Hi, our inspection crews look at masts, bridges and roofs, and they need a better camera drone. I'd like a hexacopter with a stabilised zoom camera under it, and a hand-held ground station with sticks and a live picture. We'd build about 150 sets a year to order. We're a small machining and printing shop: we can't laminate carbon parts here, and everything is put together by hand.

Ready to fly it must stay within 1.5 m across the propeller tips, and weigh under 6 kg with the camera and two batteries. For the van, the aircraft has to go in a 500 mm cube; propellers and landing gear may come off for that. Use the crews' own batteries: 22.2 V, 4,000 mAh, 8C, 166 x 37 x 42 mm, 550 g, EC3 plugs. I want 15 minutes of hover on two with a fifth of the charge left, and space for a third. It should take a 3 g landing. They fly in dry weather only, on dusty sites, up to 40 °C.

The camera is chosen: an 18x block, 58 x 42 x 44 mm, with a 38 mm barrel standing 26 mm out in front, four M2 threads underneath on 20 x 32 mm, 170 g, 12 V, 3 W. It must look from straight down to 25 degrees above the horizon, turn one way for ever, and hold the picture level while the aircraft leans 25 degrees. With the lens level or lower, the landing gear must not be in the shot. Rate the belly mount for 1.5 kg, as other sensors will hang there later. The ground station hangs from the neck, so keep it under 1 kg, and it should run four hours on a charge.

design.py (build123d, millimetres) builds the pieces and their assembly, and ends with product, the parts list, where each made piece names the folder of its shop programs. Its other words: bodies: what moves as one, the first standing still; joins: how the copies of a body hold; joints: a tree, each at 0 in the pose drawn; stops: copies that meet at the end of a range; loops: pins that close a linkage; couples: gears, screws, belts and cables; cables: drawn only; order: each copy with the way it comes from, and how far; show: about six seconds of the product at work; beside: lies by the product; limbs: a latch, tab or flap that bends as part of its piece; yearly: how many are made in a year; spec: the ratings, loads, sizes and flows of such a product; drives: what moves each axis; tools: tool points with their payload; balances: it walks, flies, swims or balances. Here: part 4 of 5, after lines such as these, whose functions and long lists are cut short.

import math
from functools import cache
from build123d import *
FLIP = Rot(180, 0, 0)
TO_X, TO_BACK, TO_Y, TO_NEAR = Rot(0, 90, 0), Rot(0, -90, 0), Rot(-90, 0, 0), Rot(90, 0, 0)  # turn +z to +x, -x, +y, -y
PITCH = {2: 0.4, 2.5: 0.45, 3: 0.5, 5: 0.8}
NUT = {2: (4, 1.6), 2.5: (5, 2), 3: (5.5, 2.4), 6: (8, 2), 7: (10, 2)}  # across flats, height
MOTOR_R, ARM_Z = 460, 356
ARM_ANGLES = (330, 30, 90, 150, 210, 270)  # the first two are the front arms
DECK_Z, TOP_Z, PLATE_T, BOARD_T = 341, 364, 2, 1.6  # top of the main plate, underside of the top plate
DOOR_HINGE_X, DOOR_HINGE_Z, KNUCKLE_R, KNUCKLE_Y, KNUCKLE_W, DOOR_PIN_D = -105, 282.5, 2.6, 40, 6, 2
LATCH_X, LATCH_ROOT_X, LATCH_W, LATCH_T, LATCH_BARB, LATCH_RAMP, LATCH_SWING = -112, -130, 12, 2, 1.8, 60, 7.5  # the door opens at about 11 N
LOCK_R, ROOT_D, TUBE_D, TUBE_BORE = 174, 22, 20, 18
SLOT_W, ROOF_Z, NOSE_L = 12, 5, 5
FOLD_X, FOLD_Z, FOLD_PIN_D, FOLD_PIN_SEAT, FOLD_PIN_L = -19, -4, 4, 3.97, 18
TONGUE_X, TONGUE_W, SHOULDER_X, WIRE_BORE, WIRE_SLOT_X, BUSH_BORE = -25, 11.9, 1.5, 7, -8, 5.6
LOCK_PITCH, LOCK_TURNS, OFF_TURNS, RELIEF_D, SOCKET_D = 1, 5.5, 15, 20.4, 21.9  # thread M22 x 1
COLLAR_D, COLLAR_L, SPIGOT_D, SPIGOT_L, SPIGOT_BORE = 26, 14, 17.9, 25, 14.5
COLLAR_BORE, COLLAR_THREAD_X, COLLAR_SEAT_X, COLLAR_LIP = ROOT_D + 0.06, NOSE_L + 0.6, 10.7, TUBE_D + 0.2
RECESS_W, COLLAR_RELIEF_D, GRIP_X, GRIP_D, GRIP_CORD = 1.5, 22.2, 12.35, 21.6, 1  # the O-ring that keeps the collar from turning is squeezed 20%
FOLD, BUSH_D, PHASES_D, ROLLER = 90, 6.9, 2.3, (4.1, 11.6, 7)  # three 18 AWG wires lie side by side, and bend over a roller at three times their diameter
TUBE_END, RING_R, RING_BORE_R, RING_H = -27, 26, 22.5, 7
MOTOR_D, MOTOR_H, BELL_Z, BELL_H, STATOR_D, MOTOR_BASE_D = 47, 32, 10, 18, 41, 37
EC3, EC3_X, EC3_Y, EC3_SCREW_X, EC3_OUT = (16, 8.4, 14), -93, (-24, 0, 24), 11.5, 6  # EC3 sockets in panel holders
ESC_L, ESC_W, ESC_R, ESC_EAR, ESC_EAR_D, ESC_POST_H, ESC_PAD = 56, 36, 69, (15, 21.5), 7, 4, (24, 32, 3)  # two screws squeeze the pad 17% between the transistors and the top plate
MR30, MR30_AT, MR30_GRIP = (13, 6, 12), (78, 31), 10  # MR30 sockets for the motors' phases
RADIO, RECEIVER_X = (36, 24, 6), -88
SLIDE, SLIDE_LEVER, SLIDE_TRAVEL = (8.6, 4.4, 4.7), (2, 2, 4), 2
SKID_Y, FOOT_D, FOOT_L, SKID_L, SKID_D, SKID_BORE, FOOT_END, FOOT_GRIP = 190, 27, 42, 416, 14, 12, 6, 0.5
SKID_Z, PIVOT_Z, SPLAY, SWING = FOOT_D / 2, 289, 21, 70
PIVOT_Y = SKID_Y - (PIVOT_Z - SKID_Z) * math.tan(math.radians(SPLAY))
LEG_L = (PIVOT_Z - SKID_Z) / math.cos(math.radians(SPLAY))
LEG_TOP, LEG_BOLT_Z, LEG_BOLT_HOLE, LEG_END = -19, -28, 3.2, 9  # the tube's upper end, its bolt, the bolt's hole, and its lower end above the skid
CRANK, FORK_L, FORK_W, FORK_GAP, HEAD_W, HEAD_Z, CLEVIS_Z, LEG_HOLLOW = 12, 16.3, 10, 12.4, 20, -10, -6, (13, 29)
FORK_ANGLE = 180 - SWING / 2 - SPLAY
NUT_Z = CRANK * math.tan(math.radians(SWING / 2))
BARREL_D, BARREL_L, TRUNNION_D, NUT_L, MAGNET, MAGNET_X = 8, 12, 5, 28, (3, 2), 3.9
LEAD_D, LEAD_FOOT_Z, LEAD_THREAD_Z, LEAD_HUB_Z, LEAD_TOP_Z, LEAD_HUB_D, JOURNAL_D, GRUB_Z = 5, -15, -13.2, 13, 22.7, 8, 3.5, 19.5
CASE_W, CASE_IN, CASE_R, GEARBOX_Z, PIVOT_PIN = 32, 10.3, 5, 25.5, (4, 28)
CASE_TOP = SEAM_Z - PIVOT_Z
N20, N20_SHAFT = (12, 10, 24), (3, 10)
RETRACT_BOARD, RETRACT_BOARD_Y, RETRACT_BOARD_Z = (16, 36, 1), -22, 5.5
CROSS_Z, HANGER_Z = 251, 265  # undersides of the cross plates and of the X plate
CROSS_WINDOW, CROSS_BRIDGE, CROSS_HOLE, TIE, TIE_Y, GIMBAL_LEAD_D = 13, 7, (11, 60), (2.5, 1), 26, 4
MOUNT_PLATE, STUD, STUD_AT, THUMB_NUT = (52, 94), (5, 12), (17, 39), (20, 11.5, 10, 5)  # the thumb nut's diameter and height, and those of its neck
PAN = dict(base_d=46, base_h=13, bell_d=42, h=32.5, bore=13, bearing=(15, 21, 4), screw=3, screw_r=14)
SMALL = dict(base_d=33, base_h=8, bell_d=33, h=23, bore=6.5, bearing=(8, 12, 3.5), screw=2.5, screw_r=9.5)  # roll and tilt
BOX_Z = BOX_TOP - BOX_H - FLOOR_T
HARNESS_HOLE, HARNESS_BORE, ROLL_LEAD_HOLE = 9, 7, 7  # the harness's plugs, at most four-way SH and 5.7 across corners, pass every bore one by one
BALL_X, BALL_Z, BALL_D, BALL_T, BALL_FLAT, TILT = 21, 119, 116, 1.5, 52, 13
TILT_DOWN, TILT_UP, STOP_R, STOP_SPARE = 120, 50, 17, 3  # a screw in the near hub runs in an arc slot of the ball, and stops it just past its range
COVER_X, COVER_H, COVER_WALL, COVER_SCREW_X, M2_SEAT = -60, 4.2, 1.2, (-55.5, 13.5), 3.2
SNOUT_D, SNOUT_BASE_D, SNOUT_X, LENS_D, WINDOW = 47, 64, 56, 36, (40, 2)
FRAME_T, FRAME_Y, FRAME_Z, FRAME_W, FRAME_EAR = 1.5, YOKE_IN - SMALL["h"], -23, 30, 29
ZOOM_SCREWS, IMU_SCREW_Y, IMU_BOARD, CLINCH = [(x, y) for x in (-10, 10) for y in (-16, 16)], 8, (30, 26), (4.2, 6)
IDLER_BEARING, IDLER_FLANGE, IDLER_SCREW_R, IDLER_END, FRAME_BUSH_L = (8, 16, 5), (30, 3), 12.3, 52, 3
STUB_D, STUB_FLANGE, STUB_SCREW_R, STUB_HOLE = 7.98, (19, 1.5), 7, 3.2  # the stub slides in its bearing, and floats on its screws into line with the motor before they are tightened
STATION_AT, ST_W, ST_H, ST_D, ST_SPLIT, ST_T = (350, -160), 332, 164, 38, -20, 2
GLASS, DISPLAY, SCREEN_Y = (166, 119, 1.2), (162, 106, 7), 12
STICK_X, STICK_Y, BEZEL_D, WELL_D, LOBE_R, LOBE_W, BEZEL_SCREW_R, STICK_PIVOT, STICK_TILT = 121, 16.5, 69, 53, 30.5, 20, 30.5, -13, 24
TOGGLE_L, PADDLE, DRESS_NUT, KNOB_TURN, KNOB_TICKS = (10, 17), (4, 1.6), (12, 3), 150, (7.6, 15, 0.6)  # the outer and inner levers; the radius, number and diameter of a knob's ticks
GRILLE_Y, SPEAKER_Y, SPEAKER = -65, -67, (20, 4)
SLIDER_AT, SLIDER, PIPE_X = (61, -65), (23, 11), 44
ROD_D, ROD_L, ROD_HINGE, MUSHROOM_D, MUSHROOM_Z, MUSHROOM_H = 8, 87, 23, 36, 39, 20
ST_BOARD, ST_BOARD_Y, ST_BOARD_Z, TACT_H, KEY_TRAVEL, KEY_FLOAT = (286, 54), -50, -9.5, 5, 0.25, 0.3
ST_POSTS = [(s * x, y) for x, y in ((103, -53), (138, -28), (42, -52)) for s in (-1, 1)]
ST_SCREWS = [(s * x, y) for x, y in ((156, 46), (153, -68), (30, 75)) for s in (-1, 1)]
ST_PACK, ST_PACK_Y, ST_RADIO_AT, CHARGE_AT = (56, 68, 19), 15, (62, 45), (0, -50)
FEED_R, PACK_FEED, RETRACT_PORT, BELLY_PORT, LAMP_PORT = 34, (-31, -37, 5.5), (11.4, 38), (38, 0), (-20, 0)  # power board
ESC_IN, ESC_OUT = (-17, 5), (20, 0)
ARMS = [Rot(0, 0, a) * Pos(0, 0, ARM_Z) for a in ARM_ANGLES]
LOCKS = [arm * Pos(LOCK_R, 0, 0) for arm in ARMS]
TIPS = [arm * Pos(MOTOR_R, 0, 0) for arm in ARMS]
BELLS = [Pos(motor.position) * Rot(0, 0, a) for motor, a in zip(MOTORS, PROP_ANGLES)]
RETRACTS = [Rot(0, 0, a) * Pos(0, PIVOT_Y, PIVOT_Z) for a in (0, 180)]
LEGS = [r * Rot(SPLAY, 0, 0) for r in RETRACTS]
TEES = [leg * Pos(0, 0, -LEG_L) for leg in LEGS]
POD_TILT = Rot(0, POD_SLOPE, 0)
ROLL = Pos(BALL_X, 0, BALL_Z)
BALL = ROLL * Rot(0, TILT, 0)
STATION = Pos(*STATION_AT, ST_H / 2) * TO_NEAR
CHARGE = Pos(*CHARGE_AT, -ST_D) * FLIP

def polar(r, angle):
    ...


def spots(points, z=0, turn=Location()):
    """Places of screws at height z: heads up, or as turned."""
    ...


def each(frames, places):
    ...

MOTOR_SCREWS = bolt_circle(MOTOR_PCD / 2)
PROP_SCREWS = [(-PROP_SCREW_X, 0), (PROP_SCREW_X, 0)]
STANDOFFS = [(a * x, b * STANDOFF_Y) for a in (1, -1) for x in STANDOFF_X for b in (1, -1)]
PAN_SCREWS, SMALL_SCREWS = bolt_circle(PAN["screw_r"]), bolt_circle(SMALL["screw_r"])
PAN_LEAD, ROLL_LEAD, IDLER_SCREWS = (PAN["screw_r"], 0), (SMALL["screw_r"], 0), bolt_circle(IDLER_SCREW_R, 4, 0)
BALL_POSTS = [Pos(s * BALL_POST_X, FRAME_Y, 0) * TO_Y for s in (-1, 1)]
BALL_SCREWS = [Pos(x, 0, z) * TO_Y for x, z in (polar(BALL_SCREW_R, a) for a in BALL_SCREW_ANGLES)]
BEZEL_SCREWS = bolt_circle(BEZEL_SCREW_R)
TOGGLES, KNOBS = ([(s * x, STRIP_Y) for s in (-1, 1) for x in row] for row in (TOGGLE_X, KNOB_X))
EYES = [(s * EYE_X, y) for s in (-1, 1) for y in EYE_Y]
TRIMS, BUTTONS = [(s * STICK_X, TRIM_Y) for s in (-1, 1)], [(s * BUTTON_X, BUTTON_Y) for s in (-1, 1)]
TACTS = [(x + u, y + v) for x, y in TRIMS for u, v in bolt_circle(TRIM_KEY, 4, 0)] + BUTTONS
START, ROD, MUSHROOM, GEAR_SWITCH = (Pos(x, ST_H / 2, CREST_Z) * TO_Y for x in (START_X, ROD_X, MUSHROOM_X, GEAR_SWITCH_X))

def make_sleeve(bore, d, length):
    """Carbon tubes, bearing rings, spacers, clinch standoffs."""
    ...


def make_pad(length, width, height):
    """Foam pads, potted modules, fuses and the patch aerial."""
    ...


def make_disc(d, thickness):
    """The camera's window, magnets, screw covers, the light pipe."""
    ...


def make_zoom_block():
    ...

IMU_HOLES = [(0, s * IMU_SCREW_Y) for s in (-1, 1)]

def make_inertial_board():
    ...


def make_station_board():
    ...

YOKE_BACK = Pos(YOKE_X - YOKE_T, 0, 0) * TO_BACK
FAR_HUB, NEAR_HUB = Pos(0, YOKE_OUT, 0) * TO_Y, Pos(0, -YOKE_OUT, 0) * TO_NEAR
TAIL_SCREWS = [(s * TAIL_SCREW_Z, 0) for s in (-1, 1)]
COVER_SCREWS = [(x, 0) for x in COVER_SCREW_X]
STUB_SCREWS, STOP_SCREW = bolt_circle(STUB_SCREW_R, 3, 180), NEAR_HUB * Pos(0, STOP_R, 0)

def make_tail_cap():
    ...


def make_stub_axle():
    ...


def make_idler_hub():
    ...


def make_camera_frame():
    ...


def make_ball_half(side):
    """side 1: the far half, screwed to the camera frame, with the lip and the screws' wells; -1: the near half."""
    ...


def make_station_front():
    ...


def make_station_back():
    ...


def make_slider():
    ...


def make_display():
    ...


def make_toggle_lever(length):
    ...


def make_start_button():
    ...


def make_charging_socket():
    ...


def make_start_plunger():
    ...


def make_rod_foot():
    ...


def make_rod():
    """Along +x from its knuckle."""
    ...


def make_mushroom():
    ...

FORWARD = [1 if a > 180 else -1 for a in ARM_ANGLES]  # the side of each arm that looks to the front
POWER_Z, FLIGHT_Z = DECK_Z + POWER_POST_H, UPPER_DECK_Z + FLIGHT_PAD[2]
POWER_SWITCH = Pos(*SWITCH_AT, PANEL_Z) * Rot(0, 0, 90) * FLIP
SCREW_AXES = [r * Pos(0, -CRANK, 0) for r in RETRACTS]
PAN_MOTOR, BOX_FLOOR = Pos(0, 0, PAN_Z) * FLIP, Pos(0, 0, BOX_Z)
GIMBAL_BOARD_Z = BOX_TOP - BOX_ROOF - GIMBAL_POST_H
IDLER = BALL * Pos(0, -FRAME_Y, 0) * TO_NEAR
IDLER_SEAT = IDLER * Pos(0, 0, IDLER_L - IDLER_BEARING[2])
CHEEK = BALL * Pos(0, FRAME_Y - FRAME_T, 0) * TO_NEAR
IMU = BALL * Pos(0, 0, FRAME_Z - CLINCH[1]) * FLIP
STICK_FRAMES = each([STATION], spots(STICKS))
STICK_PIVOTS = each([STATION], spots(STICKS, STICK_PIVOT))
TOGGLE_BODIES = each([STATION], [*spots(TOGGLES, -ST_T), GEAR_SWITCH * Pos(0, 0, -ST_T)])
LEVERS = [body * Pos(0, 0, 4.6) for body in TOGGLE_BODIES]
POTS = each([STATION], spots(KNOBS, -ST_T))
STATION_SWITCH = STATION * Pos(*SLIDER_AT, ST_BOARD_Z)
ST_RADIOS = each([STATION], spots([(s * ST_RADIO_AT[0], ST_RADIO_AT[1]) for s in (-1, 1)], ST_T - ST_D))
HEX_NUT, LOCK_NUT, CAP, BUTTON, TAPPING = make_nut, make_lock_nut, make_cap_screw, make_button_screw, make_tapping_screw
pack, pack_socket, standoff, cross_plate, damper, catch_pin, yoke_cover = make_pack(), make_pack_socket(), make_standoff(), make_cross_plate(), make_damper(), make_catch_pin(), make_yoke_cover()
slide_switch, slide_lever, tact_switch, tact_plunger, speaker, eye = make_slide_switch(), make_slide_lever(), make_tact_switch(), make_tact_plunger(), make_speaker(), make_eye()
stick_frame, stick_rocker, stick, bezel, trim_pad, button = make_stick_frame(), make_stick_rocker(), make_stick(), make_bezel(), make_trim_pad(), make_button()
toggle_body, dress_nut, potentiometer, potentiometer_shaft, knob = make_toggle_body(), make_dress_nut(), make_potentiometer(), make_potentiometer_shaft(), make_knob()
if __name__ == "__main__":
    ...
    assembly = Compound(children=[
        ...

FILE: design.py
        *[place * BUTTON(2.5, 8) for place in each([ROLL * YOKE_BACK], spots(SMALL_SCREWS))],  # Roll rotor screw
        ROLL * YOKE_BACK * make_tail_cap(),  # Tail cap-1
        *[place * CAP(2, 6) for place in each([ROLL * YOKE_BACK], spots(TAIL_SCREWS, M2_SEAT))],  # Tail cap screw
        *[place * BUTTON(2.5, 8) for place in each([ROLL * FAR_HUB], spots(SMALL_SCREWS))],  # Tilt stator screw
        *[ROLL * hub * yoke_cover for hub in (FAR_HUB, NEAR_HUB)],  # Yoke cover
        *[place * CAP(2, 6) for place in each([ROLL * FAR_HUB, ROLL * NEAR_HUB], spots(COVER_SCREWS, M2_SEAT))],  # Yoke cover screw
        ROLL * NEAR_HUB * make_stub_axle(),  # Stub axle-1
        *[place * BUTTON(2.5, 4) for place in each([ROLL * NEAR_HUB], spots(STUB_SCREWS, STUB_FLANGE[1]))],  # Stub axle screw
        ROLL * STOP_SCREW * BUTTON(2.5, 6),  # Tilt stop screw-1
        IDLER_SEAT * make_sleeve(IDLER_BEARING[0], 10.6, IDLER_BEARING[2]),  # Idler inner ring-1
        IDLER_SEAT * make_sleeve(11, *IDLER_BEARING[1:]),  # Idler outer ring-1
        IDLER * make_idler_hub(),  # Idler hub-1
        BALL * make_camera_frame(),  # Camera frame-1
        CHEEK * Pos(0, 0, -FRAME_T) * make_sleeve(HARNESS_BORE, HARNESS_HOLE - 0.2, FRAME_BUSH_L),  # Camera cable bush-1
        *[place * BUTTON(2.5, 6) for place in each([CHEEK], spots(SMALL_SCREWS))],  # Tilt rotor screw
        *[place * TAPPING(2.2, 6.5) for place in each([IDLER], spots(IDLER_SCREWS, IDLER_FLANGE[1]))],  # Idler screw
        BALL * make_zoom_block(),  # Zoom camera-1
        *[place * CAP(2, 6) for place in each([BALL], spots(ZOOM_SCREWS, FRAME_Z - FRAME_T, FLIP))],  # Camera screw
        *[place * make_sleeve(3, *CLINCH) for place in each([BALL], spots(IMU_HOLES, FRAME_Z, FLIP))],  # Clinch standoff
        IMU * make_inertial_board(),  # Inertial board-1
        *[place * BUTTON(3, 6) for place in each([IMU], spots(IMU_HOLES, BOARD_T))],  # Inertial board screw
        BALL * make_ball_half(1),  # Far ball half-1
        BALL * make_ball_half(-1),  # Near ball half-1
        *[BALL * place * Pos(0, 0, 2.5) * TAPPING(2.9, 6.5) for place in BALL_POSTS],  # Ball post screw
        *[BALL * place * Pos(0, 0, 2.5) * TAPPING(2.9, 9.5) for place in BALL_SCREWS],  # Ball seam screw
        BALL * Pos(SNOUT_X - 1.6 - WINDOW[1], 0, 0) * TO_X * make_disc(*WINDOW),  # Window-1

        STATION * make_station_front(),  # Station front-1
        STATION * make_station_back(),  # Station back-1
        *[place * TAPPING(2.9, 9.5) for place in each([STATION], spots(ST_SCREWS, ST_SPLIT - 2.5, FLIP))],  # Station screw
        STATION * Pos(0, SCREEN_Y, 0) * make_display(),  # Display-1
        STATION * Pos(0, ST_BOARD_Y, ST_BOARD_Z - BOARD_T) * make_station_board(),  # Station board-1
        *[place * TAPPING(2.2, 6.5) for place in each([STATION], spots(ST_POSTS, ST_BOARD_Z - BOARD_T, FLIP))],  # Station board screw
        STATION * Pos(0, ST_PACK_Y, ST_T - ST_D) * make_pad(*ST_PACK),  # Station pack-1
        ST_RADIOS[0] * make_pad(*RADIO),  # Control radio-1
        ST_RADIOS[1] * make_pad(*RADIO),  # Video receiver-1
        *[place * stick_frame for place in STICK_FRAMES],  # Stick frame
        *[place * stick_rocker for place in STICK_PIVOTS],  # Stick rocker
        *[place * stick for place in STICK_PIVOTS],  # Stick
        *[place * bezel for place in STICK_FRAMES],  # Stick bezel
        *[place * BUTTON(2.5, 8) for place in each(STICK_FRAMES, spots(BEZEL_SCREWS, PLATE_T))],  # Bezel screw
        *[place * toggle_body for place in TOGGLE_BODIES],  # Toggle switch
        *[place * make_toggle_lever(TOGGLE_L[1]) for place in (*LEVERS[1::2], LEVERS[-1])],  # Toggle lever
        *[place * make_toggle_lever(TOGGLE_L[0]) for place in LEVERS[:-1:2]],  # Short toggle lever
        *[place * dress_nut for place in each([STATION], spots(TOGGLES, -0.5))],  # Dress nut
        *[place * HEX_NUT(6) for place in each([STATION], [GEAR_SWITCH, START, ROD * Pos(0, 0, -ST_T) * FLIP, MUSHROOM * Pos(0, 0, -ST_T) * FLIP, CHARGE])],  # Panel nut
        *[place * potentiometer for place in POTS],  # Potentiometer
        *[place * potentiometer_shaft for place in POTS],  # Potentiometer shaft
        *[place * HEX_NUT(7) for place in each([STATION], spots(KNOBS, -0.5))],  # Potentiometer nut
        *[place * knob for place in POTS],  # Knob
        *[place * trim_pad for place in each([STATION], spots(TRIMS))],  # Trim pad
        *[place * button for place in each([STATION], spots(BUTTONS))],  # Camera button
        *[place * tact_switch for place in each([STATION], spots(TACTS, ST_BOARD_Z))],  # Tact switch
        *[place * tact_plunger for place in each([STATION], spots(TACTS, ST_BOARD_Z))],  # Tact plunger
        STATION * Pos(SLIDER_AT[0] + SLIDE_TRAVEL / 2, SLIDER_AT[1], 0) * make_slider(),  # Power slider-1
        STATION * Pos(PIPE_X, SLIDER_AT[1], -7) * make_disc(2, 7),  # Light pipe-1
        *[place * speaker for place in each([STATION], spots([(x, SPEAKER_Y) for x, _ in TRIMS], -ST_T))],  # Speaker
        *[place * eye for place in each([STATION], spots(EYES))],  # Strap eye
        *[place * HEX_NUT(3) for place in each([STATION], spots(EYES, -ST_T, FLIP))],  # Strap eye nut
        STATION * START * Pos(0, 0, -ST_T) * make_start_button(),  # Start button-1
        STATION * START * Pos(0, 0, -ST_T) * make_start_plunger(),  # Start plunger-1
        STATION * CHARGE * Pos(0, 0, -ST_T) * make_charging_socket(),  # Charging socket-1
        STATION * ROD * make_rod_foot(),  # Rod aerial foot-1
        STATION * ROD * Pos(0, 0, ROD_HINGE) * make_rod(),  # Rod aerial-1
        STATION * MUSHROOM * make_mushroom(),  # Mushroom aerial-1
    ])


# Helpers for the product's lists
def copies(name, count=1, unit=0):
    """The copies of a piece; with unit, those of that arm, leg or motor, which has count of them."""
    return [f"{name}-{unit * count + k + 1}" for k in range(count)]


def ones(names, unit=0):
    return [f"{name}-{unit + 1}" for name in names.split(", ")]


def at(place, x=0, y=0, z=0):
    return [round(v, 3) for v in (place * Pos(x, y, z)).position]


def way(place, x=0, y=0, z=0):
    return [round(v, 5) for v in ((place * Pos(x, y, z)).position - place.position).normalized()]


def put(names, side=(0, 0, 1), travel=30):
    return {"put": names, "from": list(side), "travel": travel}


def group(name, first, *steps):
    return {"group": name, "steps": [{"put": first}, *steps]}


def made(folder, material, finish, **more):
    return {"folder": folder, "material": material, "finish": finish, **more}


def bought(name, finish, material, grams, **more):
    return {"bought": name, "finish": finish, "material": material, "grams": grams, **more}


def thread(male, d, pitch, start, end):
    return {"male": male, "d": d, "pitch": pitch, "from": list(start), "to": list(end)}


def tapped(points, d, start, end):
    return [thread(False, d, PITCH[d], (x, y, start), (x, y, end)) for x, y in points]


def bush(d, start, end):
    return [thread(True, d, 0.75, (0, 0, start), (0, 0, end))]


def hinge(name, on, moves, place, axis, **more):
    return {"name": name, "type": "hinge", "on": on, "moves": moves, "at": at(place), "axis": way(place, *axis), **more}


def cable(d, *runs, finish="black rubber"):
    """Each run: a body, a frame, and points (x, y, z, heading) in that frame."""
    return {"d": d, "finish": finish, "through": [[body, at(place, x, y, z), way(place, *heading)] for body, place, *points in runs for x, y, z, heading in points]}


WORLD = Location()
PX, MX, PY, MY, PZ, MZ = (1, 0, 0), (-1, 0, 0), (0, 1, 0), (0, -1, 0), (0, 0, 1), (0, 0, -1)
ALU, SHEET, LAMINATE, NYLON = "aluminium 6061-T6", "aluminium 5052-H32", "phenolic laminate", "PA12"
BLACK, RED, CARBON, PRINTED, GREY = "#141414 anodised", "#c8161d anodised", "#1b1c1e plastic", "#1a1a1a plastic", "#6b6e70 paint"
SIDES = ("left", "right")
POWER_FACE, FLIGHT_FACE, ESC_FACE = POWER_Z + BOARD_T, FLIGHT_Z + BOARD_T, TOP_Z + ESC_POST_H + BOARD_T - ARM_Z
MOTOR = "brushless outrunner 4114, 320 rpm/V, 22.2 V 20 A"
PAN_UNIT = "brushless gimbal motor 42 mm, hollow shaft, with encoder, 12 V 1.5 A"
SMALL_UNIT = "brushless gimbal motor 33 mm, hollow shaft, with encoder, 12 V 1 A"
TACT_UNIT = "sealed tact switch 6 x 6 x 5, 50 mA"
N20_UNIT, RING_UNIT = "N20 gear motor with a closed gearbox, 12 V 0.2 A, 200 rpm", "capsule slip ring 12.5 mm, 18 ways, 2 A"
STICK_UNIT, TOGGLE_UNIT, SLIDE_UNIT = "two-axis control stick with Hall sensors and centring springs", "miniature toggle switch, M6 bush, 3 A", "slide switch SS12D00, 0.5 A"
POT_UNIT, START_UNIT, ROD_UNIT = "potentiometer 10k, 9 mm, M7 bush", "panel push button, M6 bush, 1 A", "2.4 GHz rod aerial with friction knuckle"

FASTENERS = {  # machine screws without a lock nut go in with medium thread locker
    "ISO4762 M2x6": "Gimbal board screw, Arm cover screw, Camera screw, Tail cap screw, Yoke cover screw",
    "ISO4762 M2x8": "Rim screw",
    "ISO4762 M2x25": "Box floor screw",
    "ISO4762 M2.5x8": "Motor plate screw",
    "ISO4762 M2.5x16": "Strap screw",
    "ISO4762 M3x8": "Propeller screw",
    "ISO7380 M2.5x4": "Stub axle screw",
    "ISO7380 M2.5x6": "Socket screw, Root top screw, Tilt rotor screw, Tilt stop screw",
    "ISO7380 M2.5x8": "Root foot screw, Catch pin screw, Cranked arm screw, Roll stator screw, Roll rotor screw, Tilt stator screw, Bezel screw",
    "ISO7380 M3x5": "Controller screw",
    "ISO7380 M3x6": "Motor screw, Pan rotor screw, Inertial board screw",
    "ISO7380 M3x8": "Standoff top screw, Standoff foot screw, Pan mount screw, Pan stator screw",
    "ISO7380 M3x14": "Power board screw",
    "ISO7380 M3x25": "Leg bolt, Skid bolt",
    "ISO7380 M3x30": "Tee bolt",
    "TAPPING 2.2x6.5": "Belly board screw, Navigation board screw, Idler screw, Station board screw",
    "TAPPING 2.9x6.5": "Ball post screw",
    "TAPPING 2.9x9.5": "Tray screw, Pod screw, Retract screw, Ball seam screw, Station screw",
    "TAPPING 2.9x13": "Retract case screw",
    "ISO10511 M2": "Rim nut",
    "ISO10511 M2.5": "Strap nut",
    "ISO10511 M3": "Power board nut, Leg nut, Tee nut",
    "ISO4032 M3": "Strap eye nut",
    "ISO4026 M2.5x3": "Grub screw",
}

pieces = {
    "Main plate": made("main_plate", LAMINATE, CARBON),
    "Top plate": made("top_plate", SHEET, BLACK),
    "Motor plate": made("motor_plate", LAMINATE, CARBON),
    "Cross plate": made("cross_plate", LAMINATE, CARBON),
    "Hanger plate": made("hanger_plate", SHEET, BLACK),
    "Mount plate": made("mount_plate", SHEET, BLACK),
    "Upper shell": made("upper_shell", "ABS", CARBON),
    "Lower shell": made("lower_shell", "ABS", CARBON),
    "Door": made("door", NYLON, CARBON),
    "Pack tray": made("pack_tray", NYLON, PRINTED),
    "Antenna pod": made("antenna_pod", NYLON, "#141414 paint"),
    "Pod cap": made("pod_cap", NYLON, "#141414 paint"),
    "Lamp lens": made("lamp_lens", "acrylic", "#d8d8d4 plastic"),
    "Hinge root": made("hinge_root", ALU, BLACK),
    "Arm socket": made("arm_socket", ALU, BLACK, threads=[thread(True, ROOT_D, LOCK_PITCH, (NOSE_L + 0.3, 0, 0), (COLLAR_SEAT_X, 0, 0))]),
    "Lock collar": made("lock_collar", ALU, BLACK, threads=[thread(False, ROOT_D, LOCK_PITCH, (COLLAR_THREAD_X, 0, 0), (COLLAR_SEAT_X - RECESS_W, 0, 0))]),
    "Front cradle": made("cradle", ALU, RED),
    "Cradle": made("cradle", ALU, BLACK),
    "Front strap": made("strap", ALU, RED),
    "Strap": made("strap", ALU, BLACK),
    "Retract case": made("retract_case", NYLON, PRINTED),
    "Retract cover": made("retract_cover", NYLON, PRINTED),
    "Retract cheek": made("retract_cheek", "aluminium 7075-T6", BLACK),
    "Lead screw": made("lead_screw", "stainless steel 303", "stainless steel", threads=[thread(True, LEAD_D, PITCH[LEAD_D], (0, 0, LEAD_THREAD_Z), (0, 0, LEAD_HUB_Z - 1.5))]),
    "Drive nut": made("drive_nut", "brass C360", "brass", threads=tapped([(0, 0)], LEAD_D, -BARREL_D / 2, BARREL_D / 2)),
    "Thrust pad": made("thrust_pad", "brass C360", "brass"),
    "Leg socket": made("leg_socket", "aluminium 7075-T6", BLACK),  # its fork bears 270 MPa in a 3 g landing
    "Leg plug": made("leg_plug", NYLON, PRINTED),
    "Skid plug": made("skid_plug", NYLON, PRINTED),
    "Skid tee": made("skid_tee", ALU, BLACK),
    "Foot": made("foot", "foam", "#1e1e1e foam"),
    "Standoff": made("standoff", ALU, BLACK),
    "Catch pin": made("catch_pin", ALU, BLACK),
    "Pan mount": made("pan_mount", ALU, BLACK),
    "Gimbal box": made("gimbal_box", ALU, BLACK),
    "Box floor": made("box_floor", ALU, BLACK),
    "Cranked arm": made("cranked_arm", ALU, BLACK),
    "Arm cover": made("arm_cover", SHEET, BLACK),
    "Yoke": made("yoke", SHEET, BLACK),
    "Yoke cover": made("yoke_cover", NYLON, PRINTED),
    "Tail cap": made("tail_cap", NYLON, PRINTED),
    "Stub axle": made("stub_axle", "stainless steel 303", "stainless steel"),
    "Idler hub": made("idler_hub", ALU, BLACK),
    "Camera frame": made("camera_frame", SHEET, "aluminium"),
    "Far ball half": made("far_ball_half", NYLON, PRINTED),
    "Near ball half": made("near_ball_half", NYLON, PRINTED),
    "Station front": made("station_front", "resin", GREY),
    "Station back": made("station_back", "resin", GREY),
    "Stick bezel": made("stick_bezel", SHEET, "#55585a anodised"),
    "Trim pad": made("trim_pad", NYLON, PRINTED),
    "Camera button": made("camera_button", NYLON, PRINTED),
    "Power slider": made("power_slider", NYLON, PRINTED),
    **{name: made(name.lower().replace(" ", "_"), "FR4", "#14532d plastic")
       for name in ("Power board", "Speed controller", "Flight board", "Navigation board", "Belly board", "Retract board", "Gimbal board", "Inertial board", "Station board")},

    "Arm tube": bought("carbon tube 20 x 18, cut to length", CARBON, "carbon fibre", 23),
    "Leg tube": bought("carbon tube 20 x 18, cut to length and cross-drilled", CARBON, "carbon fibre", 25),
    "Skid tube": bought("carbon tube 14 x 12, cut to length and cross-drilled", CARBON, "carbon fibre", 26),
    "Propeller A": bought("carbon propeller 17.3 x 6 in, clockwise", CARBON, "carbon fibre", 28),
    "Propeller B": bought("carbon propeller 17.3 x 6 in, anticlockwise", CARBON, "carbon fibre", 28),
    "Motor base": bought(MOTOR, BLACK, "aluminium", 18, threads=tapped(MOTOR_SCREWS, 3, 0, 5)),
    "Motor windings": bought(MOTOR, "copper", "copper", 72),
    "Motor bearing": bought(MOTOR, "steel", "steel", 1),
    "Motor magnet ring": bought(MOTOR, BLACK, "steel", 38),
    "Motor bell": bought(MOTOR, BLACK, "aluminium", 14, threads=tapped(PROP_SCREWS, 3, MOTOR_H, MOTOR_H - 5)),
    "Gear motor": bought(N20_UNIT, "steel", "steel", 9),
    "Gear motor shaft": bought(N20_UNIT, "steel", "steel", 1),
    "Pan stator": bought(PAN_UNIT, BLACK, "aluminium", 30, threads=tapped(PAN_SCREWS, 3, 0, 5)),
    "Pan windings": bought(PAN_UNIT, "copper", "copper", 42),
    "Pan encoder": bought(PAN_UNIT, "#14532d plastic", "FR4", 2),
    "Pan bearing": bought(PAN_UNIT, "steel", "steel", 3.5),
    "Pan rotor": bought(PAN_UNIT, BLACK, "steel", 45, threads=tapped(PAN_SCREWS, 3, PAN["h"], PAN["h"] - 5)),
    "Gimbal stator": bought(SMALL_UNIT, BLACK, "aluminium", 12, threads=tapped(SMALL_SCREWS, 2.5, 0, 5)),
    "Gimbal windings": bought(SMALL_UNIT, "copper", "copper", 20),
    "Gimbal encoder": bought(SMALL_UNIT, "#14532d plastic", "FR4", 1),
    "Gimbal bearing": bought(SMALL_UNIT, "steel", "steel", 1),
    "Gimbal rotor": bought(SMALL_UNIT, BLACK, "steel", 22, threads=tapped(SMALL_SCREWS, 2.5, SMALL["h"], SMALL["h"] - 5)),
    "Slip ring": bought(RING_UNIT, PRINTED, "ABS", 7),
    "Slip ring rotor": bought(RING_UNIT, PRINTED, "ABS", 2),
    "Idler inner ring": {"bought": "BEARING 688"},
    "Idler outer ring": {"bought": "BEARING 688"},
    "Zoom camera": bought("block camera, 18x zoom, 1080p, 12 V 3 W", PRINTED, "aluminium", 170, threads=tapped(ZOOM_SCREWS, 2, FRAME_Z, FRAME_Z + 5)),
    "Window": bought("coated glass window 40 x 2", "clear", "glass", 6),
    "Damper": bought("gimbal damper ball 15 x 12 for 7 mm holes", "black rubber", "silicone", 1.2),
    "Flight pack": bought("lithium polymer battery 6S 22.2 V 4000 mAh 8C, with balance lead and pull tab", "#1c1d1f plastic", "lithium polymer", 550),
    "Pack socket": bought("EC3 socket in a panel holder, keyed, 60 A", "#2748b8 plastic", "PA6", 5, threads=tapped([(-EC3_SCREW_X, 0), (EC3_SCREW_X, 0)], 2.5, EC3[2] - EC3_OUT, EC3[2] - EC3_OUT - 4)),
    "Pack plug": bought("EC3 plug, keyed, 60 A", "#2748b8 plastic", "PA6", 4),
    "Pack fuse": bought("in-line fuse 40 A 32 V, slow", PRINTED, "PA6", 5),
    "Pack pad": bought("self-adhesive foam strip 20 x 110 x 10, soft (25 kPa), bevelled, faced with PET film", "#1e1e1e foam", "foam", 2),
    "Pack side pad": bought("self-adhesive foam strip 12 x 20 x 3, soft (25 kPa), bevelled, faced with PET film", "#1e1e1e foam", "foam", 0.1),
    "Pack strap": bought("hook-and-loop strap 16 x 0.8", PRINTED, "pa66", 2, flexible=True),
    "Phase socket": bought("MR30 socket, three ways, keyed, 30 A", "#d9a521 plastic", "PA6", 1.3),
    "Phase plug": bought("MR30 plug, three ways, keyed, 30 A", "#d9a521 plastic", "PA6", 1.3),
    "Fold roller": bought("nylon roller 4.1 x 11.6 x 7", PRINTED, "PA6", 0.7),
    "Fold buffer": bought("rubber edge channel for 3.2 mm, back 4 mm thick, cut to length", "black rubber", "rubber", 1),
    "Thumb nut": bought("knurled thumb nut M5, 20 x 11.5", BLACK, "aluminium", 6, threads=tapped([(0, 0)], STUD[0], 0, THUMB_NUT[1])),
    "Screw cover": bought("self-adhesive PVC screw cover 6.2 x 1", PRINTED, "PVC", 0.04),

    "Controller pad": bought("self-adhesive thermal gap pad 24 x 32 x 3, 3 W/mK", "#8a8d90 rubber", "silicone", 5),
    "Flight board pad": bought("double-sided damping pad 10 x 10", "#1e1e1e foam", "foam", 0.1),
    "Arm cable bush": bought("nylon cable bush 6.9 x 5.6 x 16", PRINTED, "PA6", 0.3),
    "Gimbal cable bush": bought("nylon cable bush 8.8 x 7 x 12", PRINTED, "PA6", 0.2),
    "Camera cable bush": bought("nylon cable bush 8.8 x 7 x 3", PRINTED, "PA6", 0.1),
    "Roll lead sleeve": bought("nylon cable bush 6.9 x 5.6 x 4", PRINTED, "PA6", 0.06),
    "Aerial lead sleeve": bought("nylon cable bush 4.9 x 3.5 x 2.5", PRINTED, "PA6", 0.03),
    "Cable clip": bought("self-adhesive cable clip for 1.5 mm", PRINTED, "PA6", 0.1),
    "Cable tie": bought("cable tie 2.5 x 100, nylon, 80 N", PRINTED, "pa66", 0.3, flexible=True),
    "Collar friction ring": {"bought": "ORING 20x1"},
    "Board spacer": bought("nylon spacer 3.2 x 6 x 5", PRINTED, "PA6", 0.1),
    "Receiver": bought("2.4 GHz control receiver, 5 V 0.3 W", PRINTED, "ABS", 9),
    "Video transmitter": bought("5.8 GHz video transmitter with U.FL socket, 12 V 2 W", "aluminium", "aluminium", 12),
    "Video aerial": bought("5.8 GHz cloverleaf aerial with adhesive foot and U.FL lead", "#141414 paint", "brass", 3),
    "Patch aerial": bought("ceramic GNSS patch aerial 25 x 25 x 4", "#cdbfa5 plastic", "ceramic", 9),
    "Power switch": bought(SLIDE_UNIT, "steel", "steel", 0.4),
    "Power switch lever": bought(SLIDE_UNIT, PRINTED, "PA6", 0.1),
    "USB socket": bought("micro USB socket, upright", "steel", "steel", 0.4),
    "Gimbal socket": bought("board socket, 12 ways in two rows at 2 mm, 3 A", PRINTED, "PA6", 1),
    "Gimbal plug": bought("cable plug, 12 ways in two rows at 2 mm, 3 A", PRINTED, "PA6", 2),
    "Status lamp": {"bought": "LED 5"},
    "Limit magnet": {"bought": "MAGNET 3x2"},
    "Clinch standoff": {"bought": "STANDOFF M3x6"},
    "Controller standoff": {"bought": "STANDOFF M3x4"},
    "Hanger stud": {"bought": "STUD M5x12"},
    "Door pin": {"bought": "ISO2338 2x12"},
    "Fold pin": {"bought": "ISO2338 4x18"},
    "Leg pivot pin": {"bought": "ISO2338 4x28"},
    "Display": bought("7 in touch display with cover glass and computer module, 5 V 4 W", "#07090c plastic", "glass", 210),
    "Station pack": bought("lithium ion battery 1S3P 3.6 V 8700 mAh, with protection and thermistor", "#2a4f9c plastic", "lithium ion", 145),
    "Control radio": bought("2.4 GHz control transmitter, 5 V 0.6 W", "aluminium", "aluminium", 10),
    "Video receiver": bought("5.8 GHz video receiver, 5 V 1 W", "aluminium", "aluminium", 12),
    "Stick frame": bought(STICK_UNIT, PRINTED, "PA6", 38, threads=tapped(BEZEL_SCREWS, 2.5, -ST_T, -ST_T - 6)),
    "Stick rocker": bought(STICK_UNIT, PRINTED, "PA6", 9),
    "Stick": bought(STICK_UNIT, "aluminium", "aluminium", 5),
    "Toggle switch": bought(TOGGLE_UNIT, "steel", "steel", 4, threads=bush(6, 0, 7)),
    "Toggle lever": bought(TOGGLE_UNIT, "chrome", "brass", 1),
    "Short toggle lever": bought(TOGGLE_UNIT, "chrome", "brass", 0.6),
    "Dress nut": bought("round dress nut M6x0.75, 12 x 3", BLACK, "aluminium", 0.6, threads=[thread(False, 6, 0.75, (0, 0, 0), (0, 0, DRESS_NUT[1]))]),
    "Potentiometer": bought(POT_UNIT, "steel", "steel", 4, threads=bush(7, 0, 5)),
    "Potentiometer shaft": bought(POT_UNIT, "aluminium", "aluminium", 1),
    "Knob": bought("push-on knob 12 x 13 for a 6 mm D shaft", PRINTED, "ABS", 1),
    "Panel nut": bought("thin panel nut M6x0.75, hexagon 8", "steel", "brass", 0.4, threads=[thread(False, 6, 0.75, (0, 0, 0), (0, 0, NUT[6][1]))]),
    "Potentiometer nut": bought("thin panel nut M7x0.75, hexagon 10", "steel", "brass", 0.7, threads=[thread(False, 7, 0.75, (0, 0, 0), (0, 0, NUT[7][1]))]),
    "Tact switch": bought(TACT_UNIT, PRINTED, "PA6", 0.2),
    "Tact plunger": bought(TACT_UNIT, PRINTED, "PA6", 0.03),
    "Light pipe": bought("light pipe 2 x 7", "clear", "PC", 0.03),
    "Speaker": bought("speaker 20 mm, 8 ohm 0.5 W", PRINTED, "steel", 2.5),
    "Strap eye": bought("eye bolt M3", "steel", "steel", 1.5, threads=[thread(True, 3, PITCH[3], (0, 0, 0), (0, 0, -6))]),
    "Start button": bought(START_UNIT, PRINTED, "PA6", 2, threads=bush(6, 0, 8)),
    "Start plunger": bought(START_UNIT, "#c8161d plastic", "PA6", 0.2),
    "Charging socket": bought("DC panel socket 3.5 x 1.35, M6 bush, 5 V 2 A", "steel", "brass", 2, threads=bush(6, 0, 5)),
    "Rod aerial foot": bought(ROD_UNIT, PRINTED, "ABS", 4, threads=bush(6, 0, -7)),
    "Rod aerial": bought(ROD_UNIT, PRINTED, "ABS", 5),
    "Mushroom aerial": bought("5.8 GHz mushroom aerial", PRINTED, "ABS", 14, threads=bush(6, 0, -7)),
    **{name: {"bought": size, "finish": "blackened steel"} for size, names in FASTENERS.items() for name in names.split(", ")},
}

bodies, joins, joints, stops, loops, couples, drives, cables = {"frame": ["Main plate-1"]}, [], [], [], [], [], [], []
arm_steps, plug_steps, propeller_steps, retract_steps, leg_steps = [], [], [], [], []
BOLT_OUT = 360 * 26 / PITCH[3]

for k, (lock, tip, bell) in enumerate(zip(LOCKS, TIPS, BELLS)):
    arm, rotor, collar, fold, screw = (f"{name} {k + 1}" for name in ("arm", "rotor", "collar", "fold", "lock"))
    root, pin, socket, liner, ring, grip, tube, plate, base, windings, magnets, cap, pad, roller, buffer, phase_socket, phase_plug = ones(
        "Hinge root, Fold pin, Arm socket, Arm cable bush, Lock collar, Collar friction ring, Arm tube, Motor plate, Motor base, Motor windings, Motor magnet ring, Motor bell, Controller pad, "
        "Fold roller, Fold buffer, Phase socket, Phase plug", k)
    cradle, straps = (f"Front cradle-{k + 1}", copies("Front strap", 2, k)) if k < 2 else (f"Cradle-{k - 1}", copies("Strap", 2, k - 2))
    propeller, outward = f"Propeller {'BA'[k % 2]}-{k // 2 + 1}", way(lock, *PX)
    bearings, motor_screws, plate_screws, strap_screws, strap_nuts, propeller_screws = (
        copies(name, count, k) for name, count in (("Motor bearing", 2), ("Motor screw", 4), ("Motor plate screw", 4), ("Strap screw", 4), ("Strap nut", 4), ("Propeller screw", 2)))
    side = {90: "left", 270: "right"}.get(ARM_ANGLES[k])
    first = {screw: 360 * LOCK_TURNS, **({f"{side} leg bolt": BOLT_OUT, f"{side} strut": LEG_L} if side else {})}  # a side arm folds once the leg under it is off
    bodies[arm] = [socket, liner, tube, cradle, *straps, *strap_screws, *strap_nuts, plate, *plate_screws, *motor_screws, base, windings, *bearings]
    bodies[rotor] = [cap, magnets, propeller, *propeller_screws]
    bodies[collar] = [ring, grip]
    joins += [[pin, root, "press"], [tube, socket, "glue"], [liner, socket, "glue"], [pad, "Top plate-1", "glue"], *([post, "Top plate-1", "press"] for post in copies("Controller standoff", 2, k)),
              [buffer, "Main plate-1", "glue"], [phase_socket, "Main plate-1", "glue"], [phase_plug, phase_socket, "press"]]
    joints += [
        hinge(fold, "frame", arm, lock * Pos(FOLD_X, 0, FOLD_Z), PY, range=[0, FOLD], after=first, holds_by=[ring, root], lifted=True),
        {**hinge(screw, arm, collar, lock, PX, range=[0, 360 * OFF_TURNS], holds_by=[grip, socket]), "type": "screw", "pitch": LOCK_PITCH, "comes_out": True},
        hinge(rotor, arm, rotor, bell, PZ)]
    stops += [{"joint": fold, "at": 0, "between": [socket, root]}, {"joint": fold, "at": FOLD, "between": [socket, buffer]}, {"joint": screw, "at": 0, "between": [ring, socket]}]
    drives += [{"joint": rotor, "by": [base, cap], "rated": 0.25, "peak": 0.5, "speed": 30000}]
    arm_steps += [
        group(f"tip {k + 1}", [plate], put([cradle]), put(plate_screws, MZ), put([base, windings, *bearings, magnets, cap]), put(motor_screws, MZ)),
        group(collar, [ring], put([grip], outward, 10)),
        group(arm, [socket], put([liner], outward, 60), put([f"@{collar}"], outward, 45), put([tube], outward, 40), put([f"@tip {k + 1}"], MZ, 60), put(straps), put(strap_screws), put(strap_nuts, MZ)),
        put([buffer], outward, 12), put([f"@{arm}"], outward, 50), put([roller], MZ, 20), put([pin], way(lock, *PY)), put([phase_socket])]
    plug_steps += [put([phase_plug], outward, 10)]
    propeller_steps += [put([propeller]), put(propeller_screws)]
    s, (socket_x, socket_y), socket_z, over_roller = FORWARD[k], MR30_AT, DECK_Z + MR30[1] / 2 - ARM_Z, FOLD_Z + (ROLLER[1] + PHASES_D) / 2 + 0.1
    cables += [
        cable(PHASES_D, ("frame", ARMS[k], (socket_x, s * socket_y, socket_z, MX), (socket_x - socket_y / 2, s * socket_y / 2, -4, (0, -s, 0.3)), (socket_x + 2, 0, 2, PX)),  # this loop gives the 11 mm that the fold takes
              ("frame", lock, (FOLD_X, 0, over_roller, PX)), (arm, lock, (WIRE_SLOT_X, 0, 1.2, PX), (COLLAR_L, 0, 0, PX)), (arm, tip, (TUBE_END, 0, 0.3, PX), (-12, 0, 0.3, PX))),
        cable(PHASES_D, ("frame", ARMS[k], (ESC_R + ESC_OUT[0], s * 8, ESC_FACE + 1.3, (0.4, s, 0)), (101, s * 24, ESC_FACE + 0.5, (0.8, s * 0.6, -0.3)), (108.5, s * socket_y, 1, MZ),
                         (socket_x + MR30[2] + MR30_GRIP, s * socket_y, socket_z, MX))),
        cable(3, ("frame", ARMS[k], (FEED_R, 0, POWER_FACE + 1.8 - ARM_Z, (0.7, 0.7, 0.3)), (51, 23, 1, (0.25, 1, 0.1)), (ESC_R + ESC_IN[0], 37.5, 10.5, PZ), (ESC_R + ESC_IN[0], 27, ESC_FACE + 6, MY),
                  (ESC_R + ESC_IN[0], ESC_IN[1] + 10, ESC_FACE + 2.6, (0, -1, -0.3))))]

for k, (side, retract, leg, axis, tee_at) in enumerate(zip(SIDES, RETRACTS, LEGS, SCREW_AXES, TEES)):
    case, cover, board, motor, shaft, screw, thrust, grub, nut, magnet, pin, socket, tube, bolt, bolt_nut, tee, tee_bolt, skid_bolt, skid, leg_plug, skid_plug = ones(
        "Retract case, Retract cover, Retract board, Gear motor, Gear motor shaft, Lead screw, Thrust pad, Grub screw, Drive nut, Limit magnet, Leg pivot pin, "
        "Leg socket, Leg tube, Leg bolt, Leg nut, Skid tee, Tee bolt, Skid bolt, Skid tube, Leg plug, Skid plug", k)
    feet, tee_nuts, cheeks, along, back = copies("Foot", 2, k), copies("Tee nut", 2, k), copies("Retract cheek", 2, k), way(retract, *PX), way(retract, *MX)
    bodies[f"{side} leg"], bodies[f"{side} leg bolt"] = [socket], [bolt]
    bodies[f"{side} strut"] = [tube, bolt_nut, tee, tee_bolt, skid_bolt, *tee_nuts, skid, leg_plug, skid_plug, *feet]  # the leg's nut comes away with the spanner
    bodies[f"{side} nut"] = [nut, magnet]
    bodies[f"{side} screw"] = [screw, shaft, grub]
    joins += [[cheeks[0], case, "glue"], [cheeks[1], cover, "glue"], [magnet, nut, "glue"], [leg_plug, tube, "glue"], [skid_plug, skid, "glue"], *([foot, skid, "press"] for foot in feet)]
    joints += [
        hinge(f"{side} leg", "frame", f"{side} leg", retract, PX, range=[0, SWING]),
        {**hinge(f"{side} strut", f"{side} leg", f"{side} strut", leg, MZ, range=[0, LEG_L], after={f"{side} leg bolt": BOLT_OUT}, holds_by=[tube, socket], lifted=True),
         "type": "slide", "comes_out": True},  # the cross bolt squeezes the tube on the spigot, and pins the two
        {**hinge(f"{side} leg bolt", f"{side} strut", f"{side} leg bolt", leg * Pos(0, 0, LEG_BOLT_Z), PX, range=[0, BOLT_OUT]), "type": "screw", "pitch": PITCH[3], "comes_out": True},
        {**hinge(f"{side} nut", "frame", f"{side} nut", axis * Pos(0, 0, NUT_Z), MZ, range=[0, 2 * NUT_Z]), "type": "slide"},
        hinge(f"{side} screw", "frame", f"{side} screw", axis, PZ)]
    loops += [{"between": [f"{side} leg", f"{side} nut"], "type": "slot", "at": at(axis, 0, 0, NUT_Z), "axis": along, "along": way(leg, 0, *polar(1, FORK_ANGLE))}]
    couples += [{"follows": f"{side} screw", "drive": f"{side} nut", "ratio": 360 / PITCH[LEAD_D], "between": [screw, nut]}]
    drives += [{"joint": f"{side} leg", "by": [motor, shaft], "rated": 0.37, "peak": 1.4, "speed": 11}]
    way_y, board_top, tags = RETRACT_BOARD_Y + 2, RETRACT_BOARD_Z + RETRACT_BOARD[1] / 2 - 2, GEARBOX_Z + N20[2] + 2.5
    cables += [cable(2.6, ("frame", retract, (RETRACT_PORT[0], RETRACT_PORT[1] - PIVOT_Y, POWER_FACE + 2 - PIVOT_Z, PY), (0, way_y, CASE_TOP + 1, MZ), (0, way_y, board_top, MZ))),
               *(cable(1.2, ("frame", retract, (s * 4, -CRANK, tags, PZ), (s * 3.2, -CRANK - 4, tags + 4, MY), (s * 2.6, way_y, tags, MZ), (s * 2.6, way_y, board_top, MZ))) for s in (-1, 1))]
    retract_steps += [
        group(f"{side} drive", [screw], put([motor, shaft]), put([grub], way(retract, *PY)), put([nut], MZ), put([magnet], way(retract, *MY)), put([socket], way(leg, 0, *polar(-1, FORK_ANGLE)))),
        group(f"{side} cover", [cover], put(cheeks[1:], MZ, 40)),
        group(f"{side} retract", [case], put(cheeks[:1], MZ, 40), put([thrust], along), put([f"@{side} drive"], along), put([pin], along, 40), put([board], along), put([f"@{side} cover"], along),
              put(copies("Retract case screw", 2, k), along)),
        put([f"@{side} retract"], MZ, 70)]
    leg_steps += [
        group(f"{side} rail", [skid], put([skid_plug], along, SKID_L / 2 + 20)), group(f"{side} post", [tube], put([leg_plug], way(leg, *MZ))),
        group(f"{side} skid", [tee], put([f"@{side} rail"], along, SKID_L / 2 + 20), put([f"@{side} post"], way(leg, *PZ)), put([tee_bolt, skid_bolt], way(leg, *PY), 35), put(tee_nuts, way(leg, *MY)),
              put(feet[:1], along, 45), put(feet[1:], back, 45)),
        put([f"@{side} skid"], way(leg, *MZ), 35), put([bolt], along), put([bolt_nut], back)]


def motor_parts(size, unit=0):
    return ones(f"{size} stator, {size} windings, {size} encoder", unit) + copies(f"{size} bearing", 2, unit)


bodies["door"] = [*ones("Door, Lamp lens, Status lamp"), "Cable clip-2"]
bodies["pan"] = [*ones("Pan rotor, Slip ring rotor, Gimbal box, Gimbal board, Box floor, Video transmitter, Video aerial, Aerial lead sleeve, Cranked arm, Gimbal cable bush, Roll lead sleeve, Arm cover"),
                 *motor_parts("Gimbal"), *copies("Pan rotor screw", 4), *copies("Gimbal board screw", 2), *copies("Box floor screw", 4), *copies("Cranked arm screw", 4), *copies("Arm cover screw", 2), *copies("Roll stator screw", 4)]
bodies["yoke"] = [*ones("Yoke, Gimbal rotor, Tail cap, Stub axle, Idler inner ring, Tilt stop screw"), *motor_parts("Gimbal", 1), *copies("Roll rotor screw", 4), *copies("Tail cap screw", 2),
                  *copies("Stub axle screw", 3), *copies("Tilt stator screw", 4), *copies("Yoke cover", 2), *copies("Yoke cover screw", 4)]
bodies["ball"] = [*ones("Camera frame, Camera cable bush, Idler hub, Idler outer ring, Zoom camera, Inertial board, Far ball half, Near ball half, Window"), "Gimbal rotor-2", *copies("Tilt rotor screw", 4), *copies("Idler screw", 4),
                  *copies("Camera screw", 4), *copies("Clinch standoff", 2), *copies("Inertial board screw", 2), *copies("Ball post screw", 2), *copies("Ball seam screw", 3)]
joints += [
    hinge("pan", "frame", "pan", PAN_MOTOR, MZ),
    hinge("roll", "pan", "yoke", ROLL, PX, range=[-40, 40]),
    hinge("tilt", "yoke", "ball", ROLL, MY, range=[TILT - TILT_DOWN, TILT + TILT_UP]),
    hinge("door", "frame", "door", Pos(DOOR_HINGE_X, 0, DOOR_HINGE_Z), MY, range=[0, 90], after={"latch": LATCH_SWING}, holds_by=["Door-1", "Main plate-1"])]
drives += [
    {"joint": "pan", "by": ones("Pan stator, Pan rotor"), "rated": 0.15, "peak": 0.3, "speed": 90},
    {"joint": "roll", "by": ones("Gimbal stator, Gimbal rotor"), "rated": 0.05, "peak": 0.1, "speed": 90},
    {"joint": "tilt", "by": ones("Gimbal stator, Gimbal rotor", 1), "rated": 0.05, "peak": 0.1, "speed": 90}]
joins += [
    *([part, "Main plate-1", "glue"] for part in [*copies("Pack pad", 2), *copies("Pack fuse", 3), "Cable clip-1"]),  # adhesive tape, like the boards' pads and the radios
    ["Cable clip-2", "Door-1", "glue"],
    *([pad, "Pack tray-1", "glue"] for pad in copies("Pack side pad", 4)),
    *([pad, other, "glue"] for pad in copies("Flight board pad", 4) for other in ones("Top plate, Flight board")),
    *([part, "Belly board-1", "solder"] for part in ones("Power switch, USB socket, Gimbal socket")),
    *([pin, "Pack tray-1", "glue"] for pin in copies("Door pin", 2)),
    *([*ones("Screw cover, Standoff top screw", k), "glue"] for k in range(len(STANDOFFS))),
    *([post, "Camera frame-1", "press"] for post in copies("Clinch standoff", 2)),
    *([stud, "Hanger plate-1", "press"] for stud in copies("Hanger stud", 4)),
    *([part, "Station board-1", "solder"] for part in ["Power switch-2", *copies("Tact switch", 10)]),
    *([part, "Station front-1", "glue"] for part in [*ones("Display, Light pipe"), *copies("Speaker", 2)]),
    *([part, "Station back-1", "glue"] for part in ones("Station pack, Control radio, Video receiver")),  # hook-and-loop tape
    *([*ones("Knob, Potentiometer shaft", k), "press"] for k in range(4)),
    ["Pack plug-1", "Pack socket-1", "press"], ["Pack plug-2", "Pack socket-3", "press"], ["Gimbal plug-1", "Gimbal socket-1", "press"],  # held by their sprung contacts, and pulled by hand
    *([*ones(pair), kind] for pair, kind in (
        ("Receiver, Top plate", "glue"), ("Patch aerial, Navigation board", "glue"), ("Pod cap, Antenna pod", "snap"), ("Lamp lens, Door", "glue"), ("Status lamp, Lamp lens", "glue"), ("Cable tie, Cross plate", "tie"),
        ("Video transmitter, Box floor", "glue"), ("Gimbal cable bush, Cranked arm", "glue"), ("Roll lead sleeve, Cranked arm", "glue"), ("Camera cable bush, Camera frame", "glue"),
        ("Video aerial, Cranked arm", "glue"), ("Aerial lead sleeve, Box floor", "glue"), ("Pack strap, Pack tray", "tie"), ("Idler outer ring, Idler hub", "press")))]

bodies["station"] = [*ones("Station front, Station back, Display, Station board, Station pack, Control radio, Video receiver, Light pipe, Start button, Charging socket, Rod aerial foot, Mushroom aerial"), "Power switch-2",
                     *(copy for names, count in (("Stick frame, Stick bezel, Speaker", 2), ("Potentiometer, Potentiometer nut, Dress nut, Strap eye, Strap eye nut", 4), ("Toggle switch, Panel nut", 5), ("Station screw, Station board screw", 6),
                                                 ("Bezel screw", 8), ("Tact switch", 10)) for k in range(count) for copy in ones(names, k))]
joints += [{**hinge("station", "frame", "station", STATION, PX, range=[0, 600], loose=True), "type": "slide"}]  # a radio is its only link to the aircraft: it is picked up and carried anywhere
for k, (side, pivot) in enumerate(zip(SIDES, STICK_PIVOTS)):  # the springs inside the stick units centre them
    bodies[f"{side} rocker"], bodies[f"{side} stick"] = ones("Stick rocker", k), ones("Stick", k)
    joints += [hinge(f"{side} stick up", "station", f"{side} rocker", pivot, MX, range=[-STICK_TILT, STICK_TILT], holds_by=ones("Stick rocker, Stick frame", k)),
               hinge(f"{side} stick across", f"{side} rocker", f"{side} stick", pivot, PY, range=[-STICK_TILT, STICK_TILT], holds_by=ones("Stick, Stick rocker", k))]
for k, (name, place) in enumerate((("power switch", POWER_SWITCH), ("station switch", STATION_SWITCH))):
    bodies[name] = ones("Power switch lever", k) + ["Power slider-1"] * k
    joints += [{**hinge(name, ("frame", "station")[k], name, place, MX, range=[0, SLIDE_TRAVEL], holds_by=ones("Power switch lever, Power switch", k)), "type": "slide"}]
TOGGLE_PARTS = [[lever, f"Toggle switch-{k + 1}"] for k, lever in enumerate([*ones("Short toggle lever, Toggle lever"), *ones("Short toggle lever, Toggle lever", 1), "Toggle lever-3"])]
for k, (place, parts) in enumerate(zip(LEVERS, TOGGLE_PARTS)):
    bodies[f"toggle {k + 1}"] = parts[:1]
    joints += [hinge(f"toggle {k + 1}", "station", f"toggle {k + 1}", place, PX, range=[-12, 12], holds_by=parts)]
for k, place in enumerate(POTS):
    bodies[f"knob {k + 1}"] = ones("Potentiometer shaft, Knob", k)
    joints += [hinge(f"knob {k + 1}", "station", f"knob {k + 1}", place, PZ, range=[-KNOB_TURN, KNOB_TURN], holds_by=ones("Potentiometer shaft, Potentiometer", k))]
for k, (x, y) in enumerate(TRIMS + BUTTONS):  # a trim pad rocks onto one of its four switches, and the switches spring back
    name, key, plungers = (f"{SIDES[k]} trim", f"Trim pad-{k + 1}", copies("Tact plunger", 4, k)) if k < 2 else (f"{SIDES[k - 2]} button", f"Camera button-{k - 1}", [f"Tact plunger-{k + 7}"])
    bodies[name] = [key, *plungers]
    joints += [{**hinge(name, "station", name, STATION * Pos(x, y, 0), MZ, range=[0, KEY_TRAVEL], holds_by=[plungers[0], plungers[0].replace("plunger", "switch")]), "type": "slide"}]
bodies["start button"], bodies["rod aerial"] = ["Start plunger-1"], ["Rod aerial-1"]
joints += [{**hinge("start button", "station", "start button", STATION * START, MZ, range=[0, 1.5], holds_by=ones("Start plunger, Start button")), "type": "slide"}]
joints += [hinge("rod aerial", "station", "rod aerial", STATION * ROD * Pos(0, 0, ROD_HINGE), MY, range=[0, 90], holds_by=ones("Rod aerial, Rod aerial foot"))]

FACE, BEHIND, CREST = way(STATION, *PZ), way(STATION, *MZ), way(STATION, *PY)
BALL_UP, BALL_DOWN = way(BALL, *PZ), way(BALL, *MZ)
order = [
    {"put": ["Main plate-1"]},
    put(copies("Hinge root", 6)), put(copies("Root foot screw", 24), MZ),
    put(copies("Pack socket", 3)), put(copies("Socket screw", 6), MZ), put([*copies("Pack fuse", 3), "Cable clip-1"]),
    put(copies("Power board screw", 4), MZ), put(copies("Board spacer", 4)), put(["Power board-1"]), put(copies("Power board nut", 4)),
    put(copies("Pack pad", 2), MZ),
    group("panel", ["Belly board-1"], put(ones("Power switch, Power switch lever"), MZ), put(ones("USB socket, Gimbal socket"), MZ)),
    group("belly", ["Lower shell-1"], put(["Pack tray-1"], PZ, 70), put(copies("Pack side pad", 4), PZ, 70), put(copies("Standoff", 8), MZ), put(copies("Standoff top screw", 8), PZ, 70), put(copies("Screw cover", 8), PZ, 70),
          put(["@panel"], PZ, 70), put(copies("Belly board screw", 2), PZ, 70)),
    put(["@belly"], MZ, 60), put(copies("Tray screw", 8)),
    *retract_steps, put(copies("Retract screw", 8)),
    *arm_steps,
    group("deck", ["Top plate-1"], put(copies("Controller standoff", 12), MZ), put(copies("Controller pad", 6)), put(copies("Speed controller", 6)), put(copies("Controller screw", 12)),
          put([*copies("Flight board pad", 4), "Receiver-1"]), put(["Flight board-1"])),
    put(["@deck"]), put(copies("Root top screw", 12)), *plug_steps,  # every lead to the deck is plugged in from above, once it is on
    group("dome", ["Upper shell-1"], put(["Antenna pod-1"]), put(copies("Pod screw", 3), way(POD_TILT, *MZ), 70),
          put(["Navigation board-1"]), put([*copies("Navigation board screw", 3), "Patch aerial-1"]), put(["Pod cap-1"])),
    put(["@dome"], PZ, 60), put(copies("Rim screw", 12)), put(copies("Rim nut", 12), MZ, 10),

    group("idler", ["Idler hub-1"], put(ones("Idler inner ring, Idler outer ring"), MY)),
    group("ball", ["Camera frame-1"], put(copies("Clinch standoff", 2), BALL_UP), put(["Camera cable bush-1"], PY),
          put([*motor_parts("Gimbal", 1), "Gimbal rotor-2"], PY), put(copies("Tilt rotor screw", 4), MY, 10),
          put(["@idler"], MY), put(copies("Idler screw", 4), MY),
          put(["Zoom camera-1"], BALL_UP, 50), put(copies("Camera screw", 4), BALL_DOWN), put(["Inertial board-1"], BALL_DOWN), put(copies("Inertial board screw", 2), BALL_DOWN),
          put(["Far ball half-1"], PY, 70), put(copies("Ball post screw", 2), PY),
          put(["Window-1"], MY, 60), put(["Near ball half-1"], MY, 70), put(copies("Ball seam screw", 3), PY, 60)),
    group("yoke", ["Yoke-1"], put(["@ball"], PX, 90), put(copies("Tilt stator screw", 4), PY), put(["Stub axle-1"], MY), put([*copies("Stub axle screw", 3), "Tilt stop screw-1"], MY),
          put(["Yoke cover-1"], PY), put(copies("Yoke cover screw", 2), PY), put(["Yoke cover-2"], MY), put(copies("Yoke cover screw", 2, 1), MY)),
    group("crank", ["Cranked arm-1"], put(["Roll lead sleeve-1"], MX), put([*motor_parts("Gimbal"), "Gimbal rotor-1"], MX), put(copies("Roll stator screw", 4), PX),
          put(["@yoke"], MZ, 120), put(copies("Roll rotor screw", 4), MX), put(["Tail cap-1"], MX), put(copies("Tail cap screw", 2), MX),
          put(["Box floor-1"]), put([*copies("Cranked arm screw", 4), *ones("Video transmitter, Gimbal cable bush, Aerial lead sleeve")]), put(["Video aerial-1"], MY, 15),
          put(["Arm cover-1"], PY, 15), put(copies("Arm cover screw", 2), PY, 15)),
    group("gimbal", ["Pan mount-1"], put([*motor_parts("Pan"), "Pan rotor-1"], MZ), put(ones("Slip ring, Slip ring rotor"), PZ, 45), put(copies("Pan stator screw", 4)),
          put(["Gimbal box-1"], MZ), put(copies("Pan rotor screw", 4), MZ), put(["Gimbal board-1"], MZ), put(copies("Gimbal board screw", 2), MZ),
          put(["@crank"], MZ), put(copies("Box floor screw", 4), PZ, 35), put(["Mount plate-1"]), put(copies("Pan mount screw", 4))),
    group("hanger", ["Hanger plate-1"], put(copies("Hanger stud", 4)), put(copies("Damper", 16), MZ), put(copies("Cross plate", 2), MZ, 12), put(copies("Catch pin", 2), MZ), put(copies("Catch pin screw", 2))),
    put(["@hanger"], MZ, 40), put(copies("Standoff foot screw", 8), MZ),
    put(["@gimbal"], MZ, 40), put(copies("Thumb nut", 4), MZ, 12), put(["Gimbal plug-1"], MZ, 12), {"put": ["Cable tie-1"], "in_place": "tied"},
    *leg_steps,

    put(copies("Flight pack", 2), MX, 250), {"put": ["Pack strap-1"], "in_place": "threaded"},
    {"put": copies("Pack plug", 2), "path": [[0, 0, -10], [-60, 0, 0]]},
    group("door", ["Door-1"], put(["Lamp lens-1"], MX), put(["Status lamp-1"], PX), put(["Cable clip-2"], PX)),
    {"put": ["@door"], "path": [[0, 0, -7], [-40, 0, 0]]}, put(["Door pin-1"], MY), put(["Door pin-2"], PY),
    *propeller_steps,

    group("station board", ["Station board-1"], *(put(ones("Tact switch, Tact plunger", k), FACE) for k in range(len(TACTS))), put(ones("Power switch, Power switch lever", 1), FACE)),
    group("station back", ["Station back-1"], put(ones("Station pack, Control radio, Video receiver, Charging socket"), FACE), put(["Panel nut-5"], BEHIND),
          put(TOGGLE_PARTS[-1], way(STATION, *MY), 25), put(ones("Start button, Start plunger"), way(STATION, *MY), 20),
          put([*ones("Rod aerial foot, Rod aerial")], CREST), put(["Mushroom aerial-1"], CREST), put(copies("Panel nut", 2), CREST), put(copies("Panel nut", 2, 1), way(STATION, *MY), 10)),
    group("station", ["Station front-1"], put(["Display-1"], FACE),
          *(put(ones("Stick frame, Stick rocker, Stick", k), BEHIND, 60) for k in range(2)), put(copies("Stick bezel", 2), FACE, 40), put(copies("Bezel screw", 8), FACE),
          *(put(pair, BEHIND, 40) for k in range(4) for pair in (TOGGLE_PARTS[k], ones("Potentiometer, Potentiometer shaft", k))),
          put([*copies("Dress nut", 4), *copies("Potentiometer nut", 4), *copies("Strap eye", 4), "Light pipe-1"], FACE), put(copies("Knob", 4), FACE),
          put([*copies("Strap eye nut", 4), *copies("Trim pad", 2), *copies("Camera button", 2), *copies("Speaker", 2), "Power slider-1"], BEHIND),
          put(["@station board"], BEHIND), put(copies("Station board screw", 6), BEHIND), put(["@station back"], BEHIND), put(copies("Station screw", 6), BEHIND)),
    put(["@station"], PX, 100),
]

# Rails
# 22.2 V, 23 A in hover, 63 A at most: two or three packs of like charge -> keyed EC3 plugs -> a 40 A fuse each, 12 AWG -> power board, with an ideal diode for each pack -> six feeds with XT30 plugs
#   -> speed controllers (30 A) -> MR30 plugs -> three phases in each arm -> rotor motors (20 A). Each controller measures its current by a shunt, and after 3 s holds it to 10.5 A.
#   The flight board holds all six to 60 A from the first moment: the packs' 8C.
#   The packs have no electronics: the flight board reads the voltage of each, refuses to take off on unequal ones and lands before they are flat, and the charger balances them.
# 12 V, 5 A: 4 A fuse -> converter on the power board -> retract boards (H bridge, two Hall limit switches) -> gear motors (0.2 A each), and by XH plugs -> belly board -> gimbal plug -> slip ring
#   -> PH plug -> gimbal board (three 2.5 A bridges) -> pan (1.5 A, PH plug), roll and tilt motors (1 A, SH plugs) with their encoders, camera (0.25 A, SUR plug), inertial board, video transmitter (0.17 A, GH plug) -> aerial: 4.3 A at most.
# 5 V, 2 A: 1.5 A fuse -> converter on the power board -> flight board -> receiver, navigation board; status lamp, 19 mA through a transistor on the flight board.
# The switch in the belly enables both converters and the speed controllers; while the rotors are armed the flight board holds them on by a line of its own, and 22 uF bridge a bouncing contact.
#   Off and disarmed, all drives are dead and the packs give under 0.3 mA. The station's red button stops the rotors by radio.
# Station, 3.6 V, 3 A: pack with its protection -> PH plug -> station board (3 A fuse, charger, switch and load transistor, 5 V step-up) -> display, radios, sticks, switches, knobs, speakers.
GIMBAL_FACE, LEAD_Z = GIMBAL_BOARD_Z - BOARD_T - BOX_Z, CROSS_Z + PLATE_T + GIMBAL_LEAD_D / 2
